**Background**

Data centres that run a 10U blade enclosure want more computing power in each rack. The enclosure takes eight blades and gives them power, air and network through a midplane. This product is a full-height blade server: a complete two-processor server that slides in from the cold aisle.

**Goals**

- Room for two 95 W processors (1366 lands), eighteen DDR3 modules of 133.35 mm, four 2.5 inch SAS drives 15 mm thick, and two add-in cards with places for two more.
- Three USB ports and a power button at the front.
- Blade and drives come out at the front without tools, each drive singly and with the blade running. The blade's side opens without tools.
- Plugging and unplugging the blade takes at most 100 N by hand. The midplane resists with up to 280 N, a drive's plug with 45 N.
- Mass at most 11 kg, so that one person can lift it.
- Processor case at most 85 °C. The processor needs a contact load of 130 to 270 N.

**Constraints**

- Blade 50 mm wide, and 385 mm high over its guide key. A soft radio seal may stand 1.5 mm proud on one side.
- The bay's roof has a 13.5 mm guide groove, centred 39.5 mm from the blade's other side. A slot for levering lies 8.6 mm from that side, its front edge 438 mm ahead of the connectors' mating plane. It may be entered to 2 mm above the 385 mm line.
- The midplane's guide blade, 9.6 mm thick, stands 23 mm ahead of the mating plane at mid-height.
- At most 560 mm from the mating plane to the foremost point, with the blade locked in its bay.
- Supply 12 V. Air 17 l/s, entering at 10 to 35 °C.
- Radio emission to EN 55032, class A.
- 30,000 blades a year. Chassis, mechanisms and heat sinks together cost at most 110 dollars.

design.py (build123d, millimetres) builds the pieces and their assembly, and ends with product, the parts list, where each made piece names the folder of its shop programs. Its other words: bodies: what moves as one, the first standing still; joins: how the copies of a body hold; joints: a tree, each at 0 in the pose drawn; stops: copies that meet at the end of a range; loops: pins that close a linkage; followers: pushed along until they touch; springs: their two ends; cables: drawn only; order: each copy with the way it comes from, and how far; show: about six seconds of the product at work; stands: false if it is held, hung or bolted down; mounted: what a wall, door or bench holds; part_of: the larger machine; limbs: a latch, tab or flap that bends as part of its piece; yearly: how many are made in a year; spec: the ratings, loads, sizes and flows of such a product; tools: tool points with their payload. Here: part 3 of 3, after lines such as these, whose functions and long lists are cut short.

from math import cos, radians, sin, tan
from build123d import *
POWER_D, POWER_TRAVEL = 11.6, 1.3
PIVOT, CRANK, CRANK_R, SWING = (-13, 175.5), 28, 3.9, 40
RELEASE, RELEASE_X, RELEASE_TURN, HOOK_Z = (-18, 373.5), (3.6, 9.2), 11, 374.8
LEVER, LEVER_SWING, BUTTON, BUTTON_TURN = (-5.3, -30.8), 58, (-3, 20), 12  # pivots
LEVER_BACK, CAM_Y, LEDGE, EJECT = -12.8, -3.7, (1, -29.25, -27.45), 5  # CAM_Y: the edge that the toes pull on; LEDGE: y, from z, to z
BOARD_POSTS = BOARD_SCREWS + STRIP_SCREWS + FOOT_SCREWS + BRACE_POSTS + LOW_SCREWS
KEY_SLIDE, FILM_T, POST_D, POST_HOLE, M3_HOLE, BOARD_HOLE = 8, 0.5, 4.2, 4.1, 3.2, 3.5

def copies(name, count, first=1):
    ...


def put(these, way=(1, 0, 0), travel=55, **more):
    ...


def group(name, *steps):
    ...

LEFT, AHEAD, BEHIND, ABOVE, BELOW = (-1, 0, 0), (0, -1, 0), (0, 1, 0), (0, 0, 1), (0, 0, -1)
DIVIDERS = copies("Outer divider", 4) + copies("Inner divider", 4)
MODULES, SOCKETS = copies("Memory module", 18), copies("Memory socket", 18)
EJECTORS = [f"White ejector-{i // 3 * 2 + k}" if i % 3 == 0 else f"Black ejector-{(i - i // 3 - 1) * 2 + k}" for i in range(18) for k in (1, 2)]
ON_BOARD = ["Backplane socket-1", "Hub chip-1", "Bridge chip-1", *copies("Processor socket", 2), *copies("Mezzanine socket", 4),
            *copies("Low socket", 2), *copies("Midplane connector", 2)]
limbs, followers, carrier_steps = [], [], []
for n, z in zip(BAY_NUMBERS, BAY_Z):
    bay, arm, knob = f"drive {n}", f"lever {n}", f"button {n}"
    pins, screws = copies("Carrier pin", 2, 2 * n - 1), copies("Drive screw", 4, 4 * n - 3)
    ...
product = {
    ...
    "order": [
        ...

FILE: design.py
        group("front", put("Bezel-1"), put("Power button-1", BEHIND), put("Front plate-1", BEHIND), put(["Frame-1", "Lower bar-1"], AHEAD),
              put(copies("Frame screw", 4), BEHIND)),
        put("@front", AHEAD), put(copies("Wall rivet", 4)[::2], BELOW, 10), put(copies("Wall rivet", 4)[1::2], ABOVE, 10),
        group("handle", put("Handle-1"), put("Grip-1", BEHIND), put("Push label-1", AHEAD), put("Release spring-1", ABOVE)),
        put("@handle", AHEAD), put("Crank pin-1"), {"put": ["Pivot cheek-1"], "path": [[0, 18, 0], [55, 0, 0]]},

        put("Handle pin-1", LEFT, 25), put(copies("Pivot screw", 3, 3)),
        {"put": ["Release button-1"], "path": [[0, 0, 1.7], [0, -8, 0], [0, 0, 20]]}, put("Release pin-1", LEFT, 15),
        group("cage", put("Cage floor-1"), put(DIVIDERS), group("lid", put("Cage lid-1"), put(copies("Bay gasket", 4), LEFT)), put("@lid")),
        put("@cage", BEHIND, 480), put(copies("Wall rivet", 4, 5)[::2], BELOW, 10), put(copies("Wall rivet", 4, 5)[1::2], ABOVE, 10),
        group("board", put("System board-1"), put(ON_BOARD), put(SOCKETS + EJECTORS), put(copies("Backplate", 2), LEFT)),
        group("pan", put("Pan-1"), put(copies("Board standoff", len(BOARD_POSTS)), LEFT), put("Insulator-1"), put(copies("Board support", 4)), put("@board"),
              put(["Centre brace-1", "Guide block-1", *copies("Card bracket", 2), *copies("Small sink", 1), "Hub sink-1"]),
              put(copies("Board screw", 6) + copies("Foot screw", 8) + copies("Long spacer", 4) + copies("Short spacer", 4)),
              put(copies("Board brace", 2)), put(copies("Spacer screw", 4))),
        {"put": ["@pan"], "path": [[0, KEY_SLIDE, 0], [2.4, 0, 0], [0, 360, 0]]}, put(["Retention barrel-1", "Retention pin-1"]),
        group("backplane", put("Backplane-1"), put(copies("Drive socket", 4), AHEAD), put("Backplane latch-1", AHEAD),
              put("Backplane latch-2", BEHIND), put(copies("Latch rivet", 2), BEHIND)),
        put("@backplane"),
        put(copies("Processor", 2)), put(copies("Load frame", 2)), put(copies("Load screw", 8)),
        *[step for n in (1, 2) for step in (
            group(f"sink {n}", put(f"Sink base-{n}"), put(f"Middle fins-{n}"), put(copies("End fins", 2, 2 * n - 1)), put(f"Thermal pad-{n}", LEFT),
                  put(copies("Sink spring", 4, 4 * n - 3)), put(copies("Sink screw", 4, 4 * n - 3)), put(copies("Sink clip", 4, 4 * n - 3), ABOVE, 8)),
            put(f"@sink {n}"))],
        put(MODULES),
        group("storage", put("Storage card-1"), put("Storage chip-1"), put("Small sink-2"), put("Low plug-1", LEFT)),
        group("management", put("Management card-1"), put("Low plug-2", LEFT)),
        put("@storage"), put("@management"), put(copies("Long spacer", 2, 5) + copies("Spacer screw", 2, 5)),
        group("fabric", put("Fabric card-1"), put("Fabric chip-1"), put("Card sink-1"), put(["Mezzanine plug-1", "Fabric connector-1"], LEFT)),
        group("network", put("Network card-1"), put(["Mezzanine plug-2", *copies("Fabric connector", 2, 2)], LEFT)),
        put("@fabric"), put("@network"), put(copies("Spacer screw", 2, 7)),
        put(copies("Card latch", 2)), put(copies("Latch pin", 2), ABOVE, 12),
        *carrier_steps, put("Shield strip-1"),
        group("cover", put("Cover-1"), put(["Cover latch-1", *copies("Baffle", 2)], LEFT), put(copies("Cover rivet", 12))), put("@cover", LEFT),
    ],
    "show": [
        {"move": {"power": POWER_TRAVEL}, "seconds": 0.3}, {"move": {"power": 0}, "light": True, "seconds": 0.3},
        {"move": {"button 3": BUTTON_TURN}, "seconds": 0.3}, {"move": {"lever 3": LEVER_SWING, "drive 3": EJECT}, "seconds": 0.5}, {"move": {"drive 3": 95}, "seconds": 1},
        {"move": {"drive 3": EJECT}, "seconds": 0.8}, {"move": {"lever 3": 0, "drive 3": 0}, "seconds": 0.4}, {"move": {"button 3": 0}, "seconds": 0.2},
        {"move": {"release": RELEASE_TURN}, "seconds": 0.3}, {"move": {"handle": SWING}, "seconds": 1}, {"move": {"handle": 0}, "seconds": 0.8},
        {"move": {"release": 0}, "seconds": 0.2},
    ],
    "part_of": "10U blade enclosure",
    "stands": False,  # upright only in its bay; on a bench it lies on the tray's floor
    "mounted": ["Tray-1"],  # it is slid in, and held by its rail, tongues and claw
    "spec": {
        "volts": 12, "watts": 375,
        "work": [{"drive": "handle", "by": "hand", "out": "claw", "travel": 45, "newtons": 5000}],
        "mates": [["Drive-1", "drive 2.5"], ["Carrier-1", "drive 2.5 bay"]],
        "swap": {"pull": list(AHEAD), "grip": "Handle-1", "release": "release", "tools": False},
        "air": {"in": list(AHEAD), "watts": 375, "rise": 18, "m_s": 1.5},
    },
}
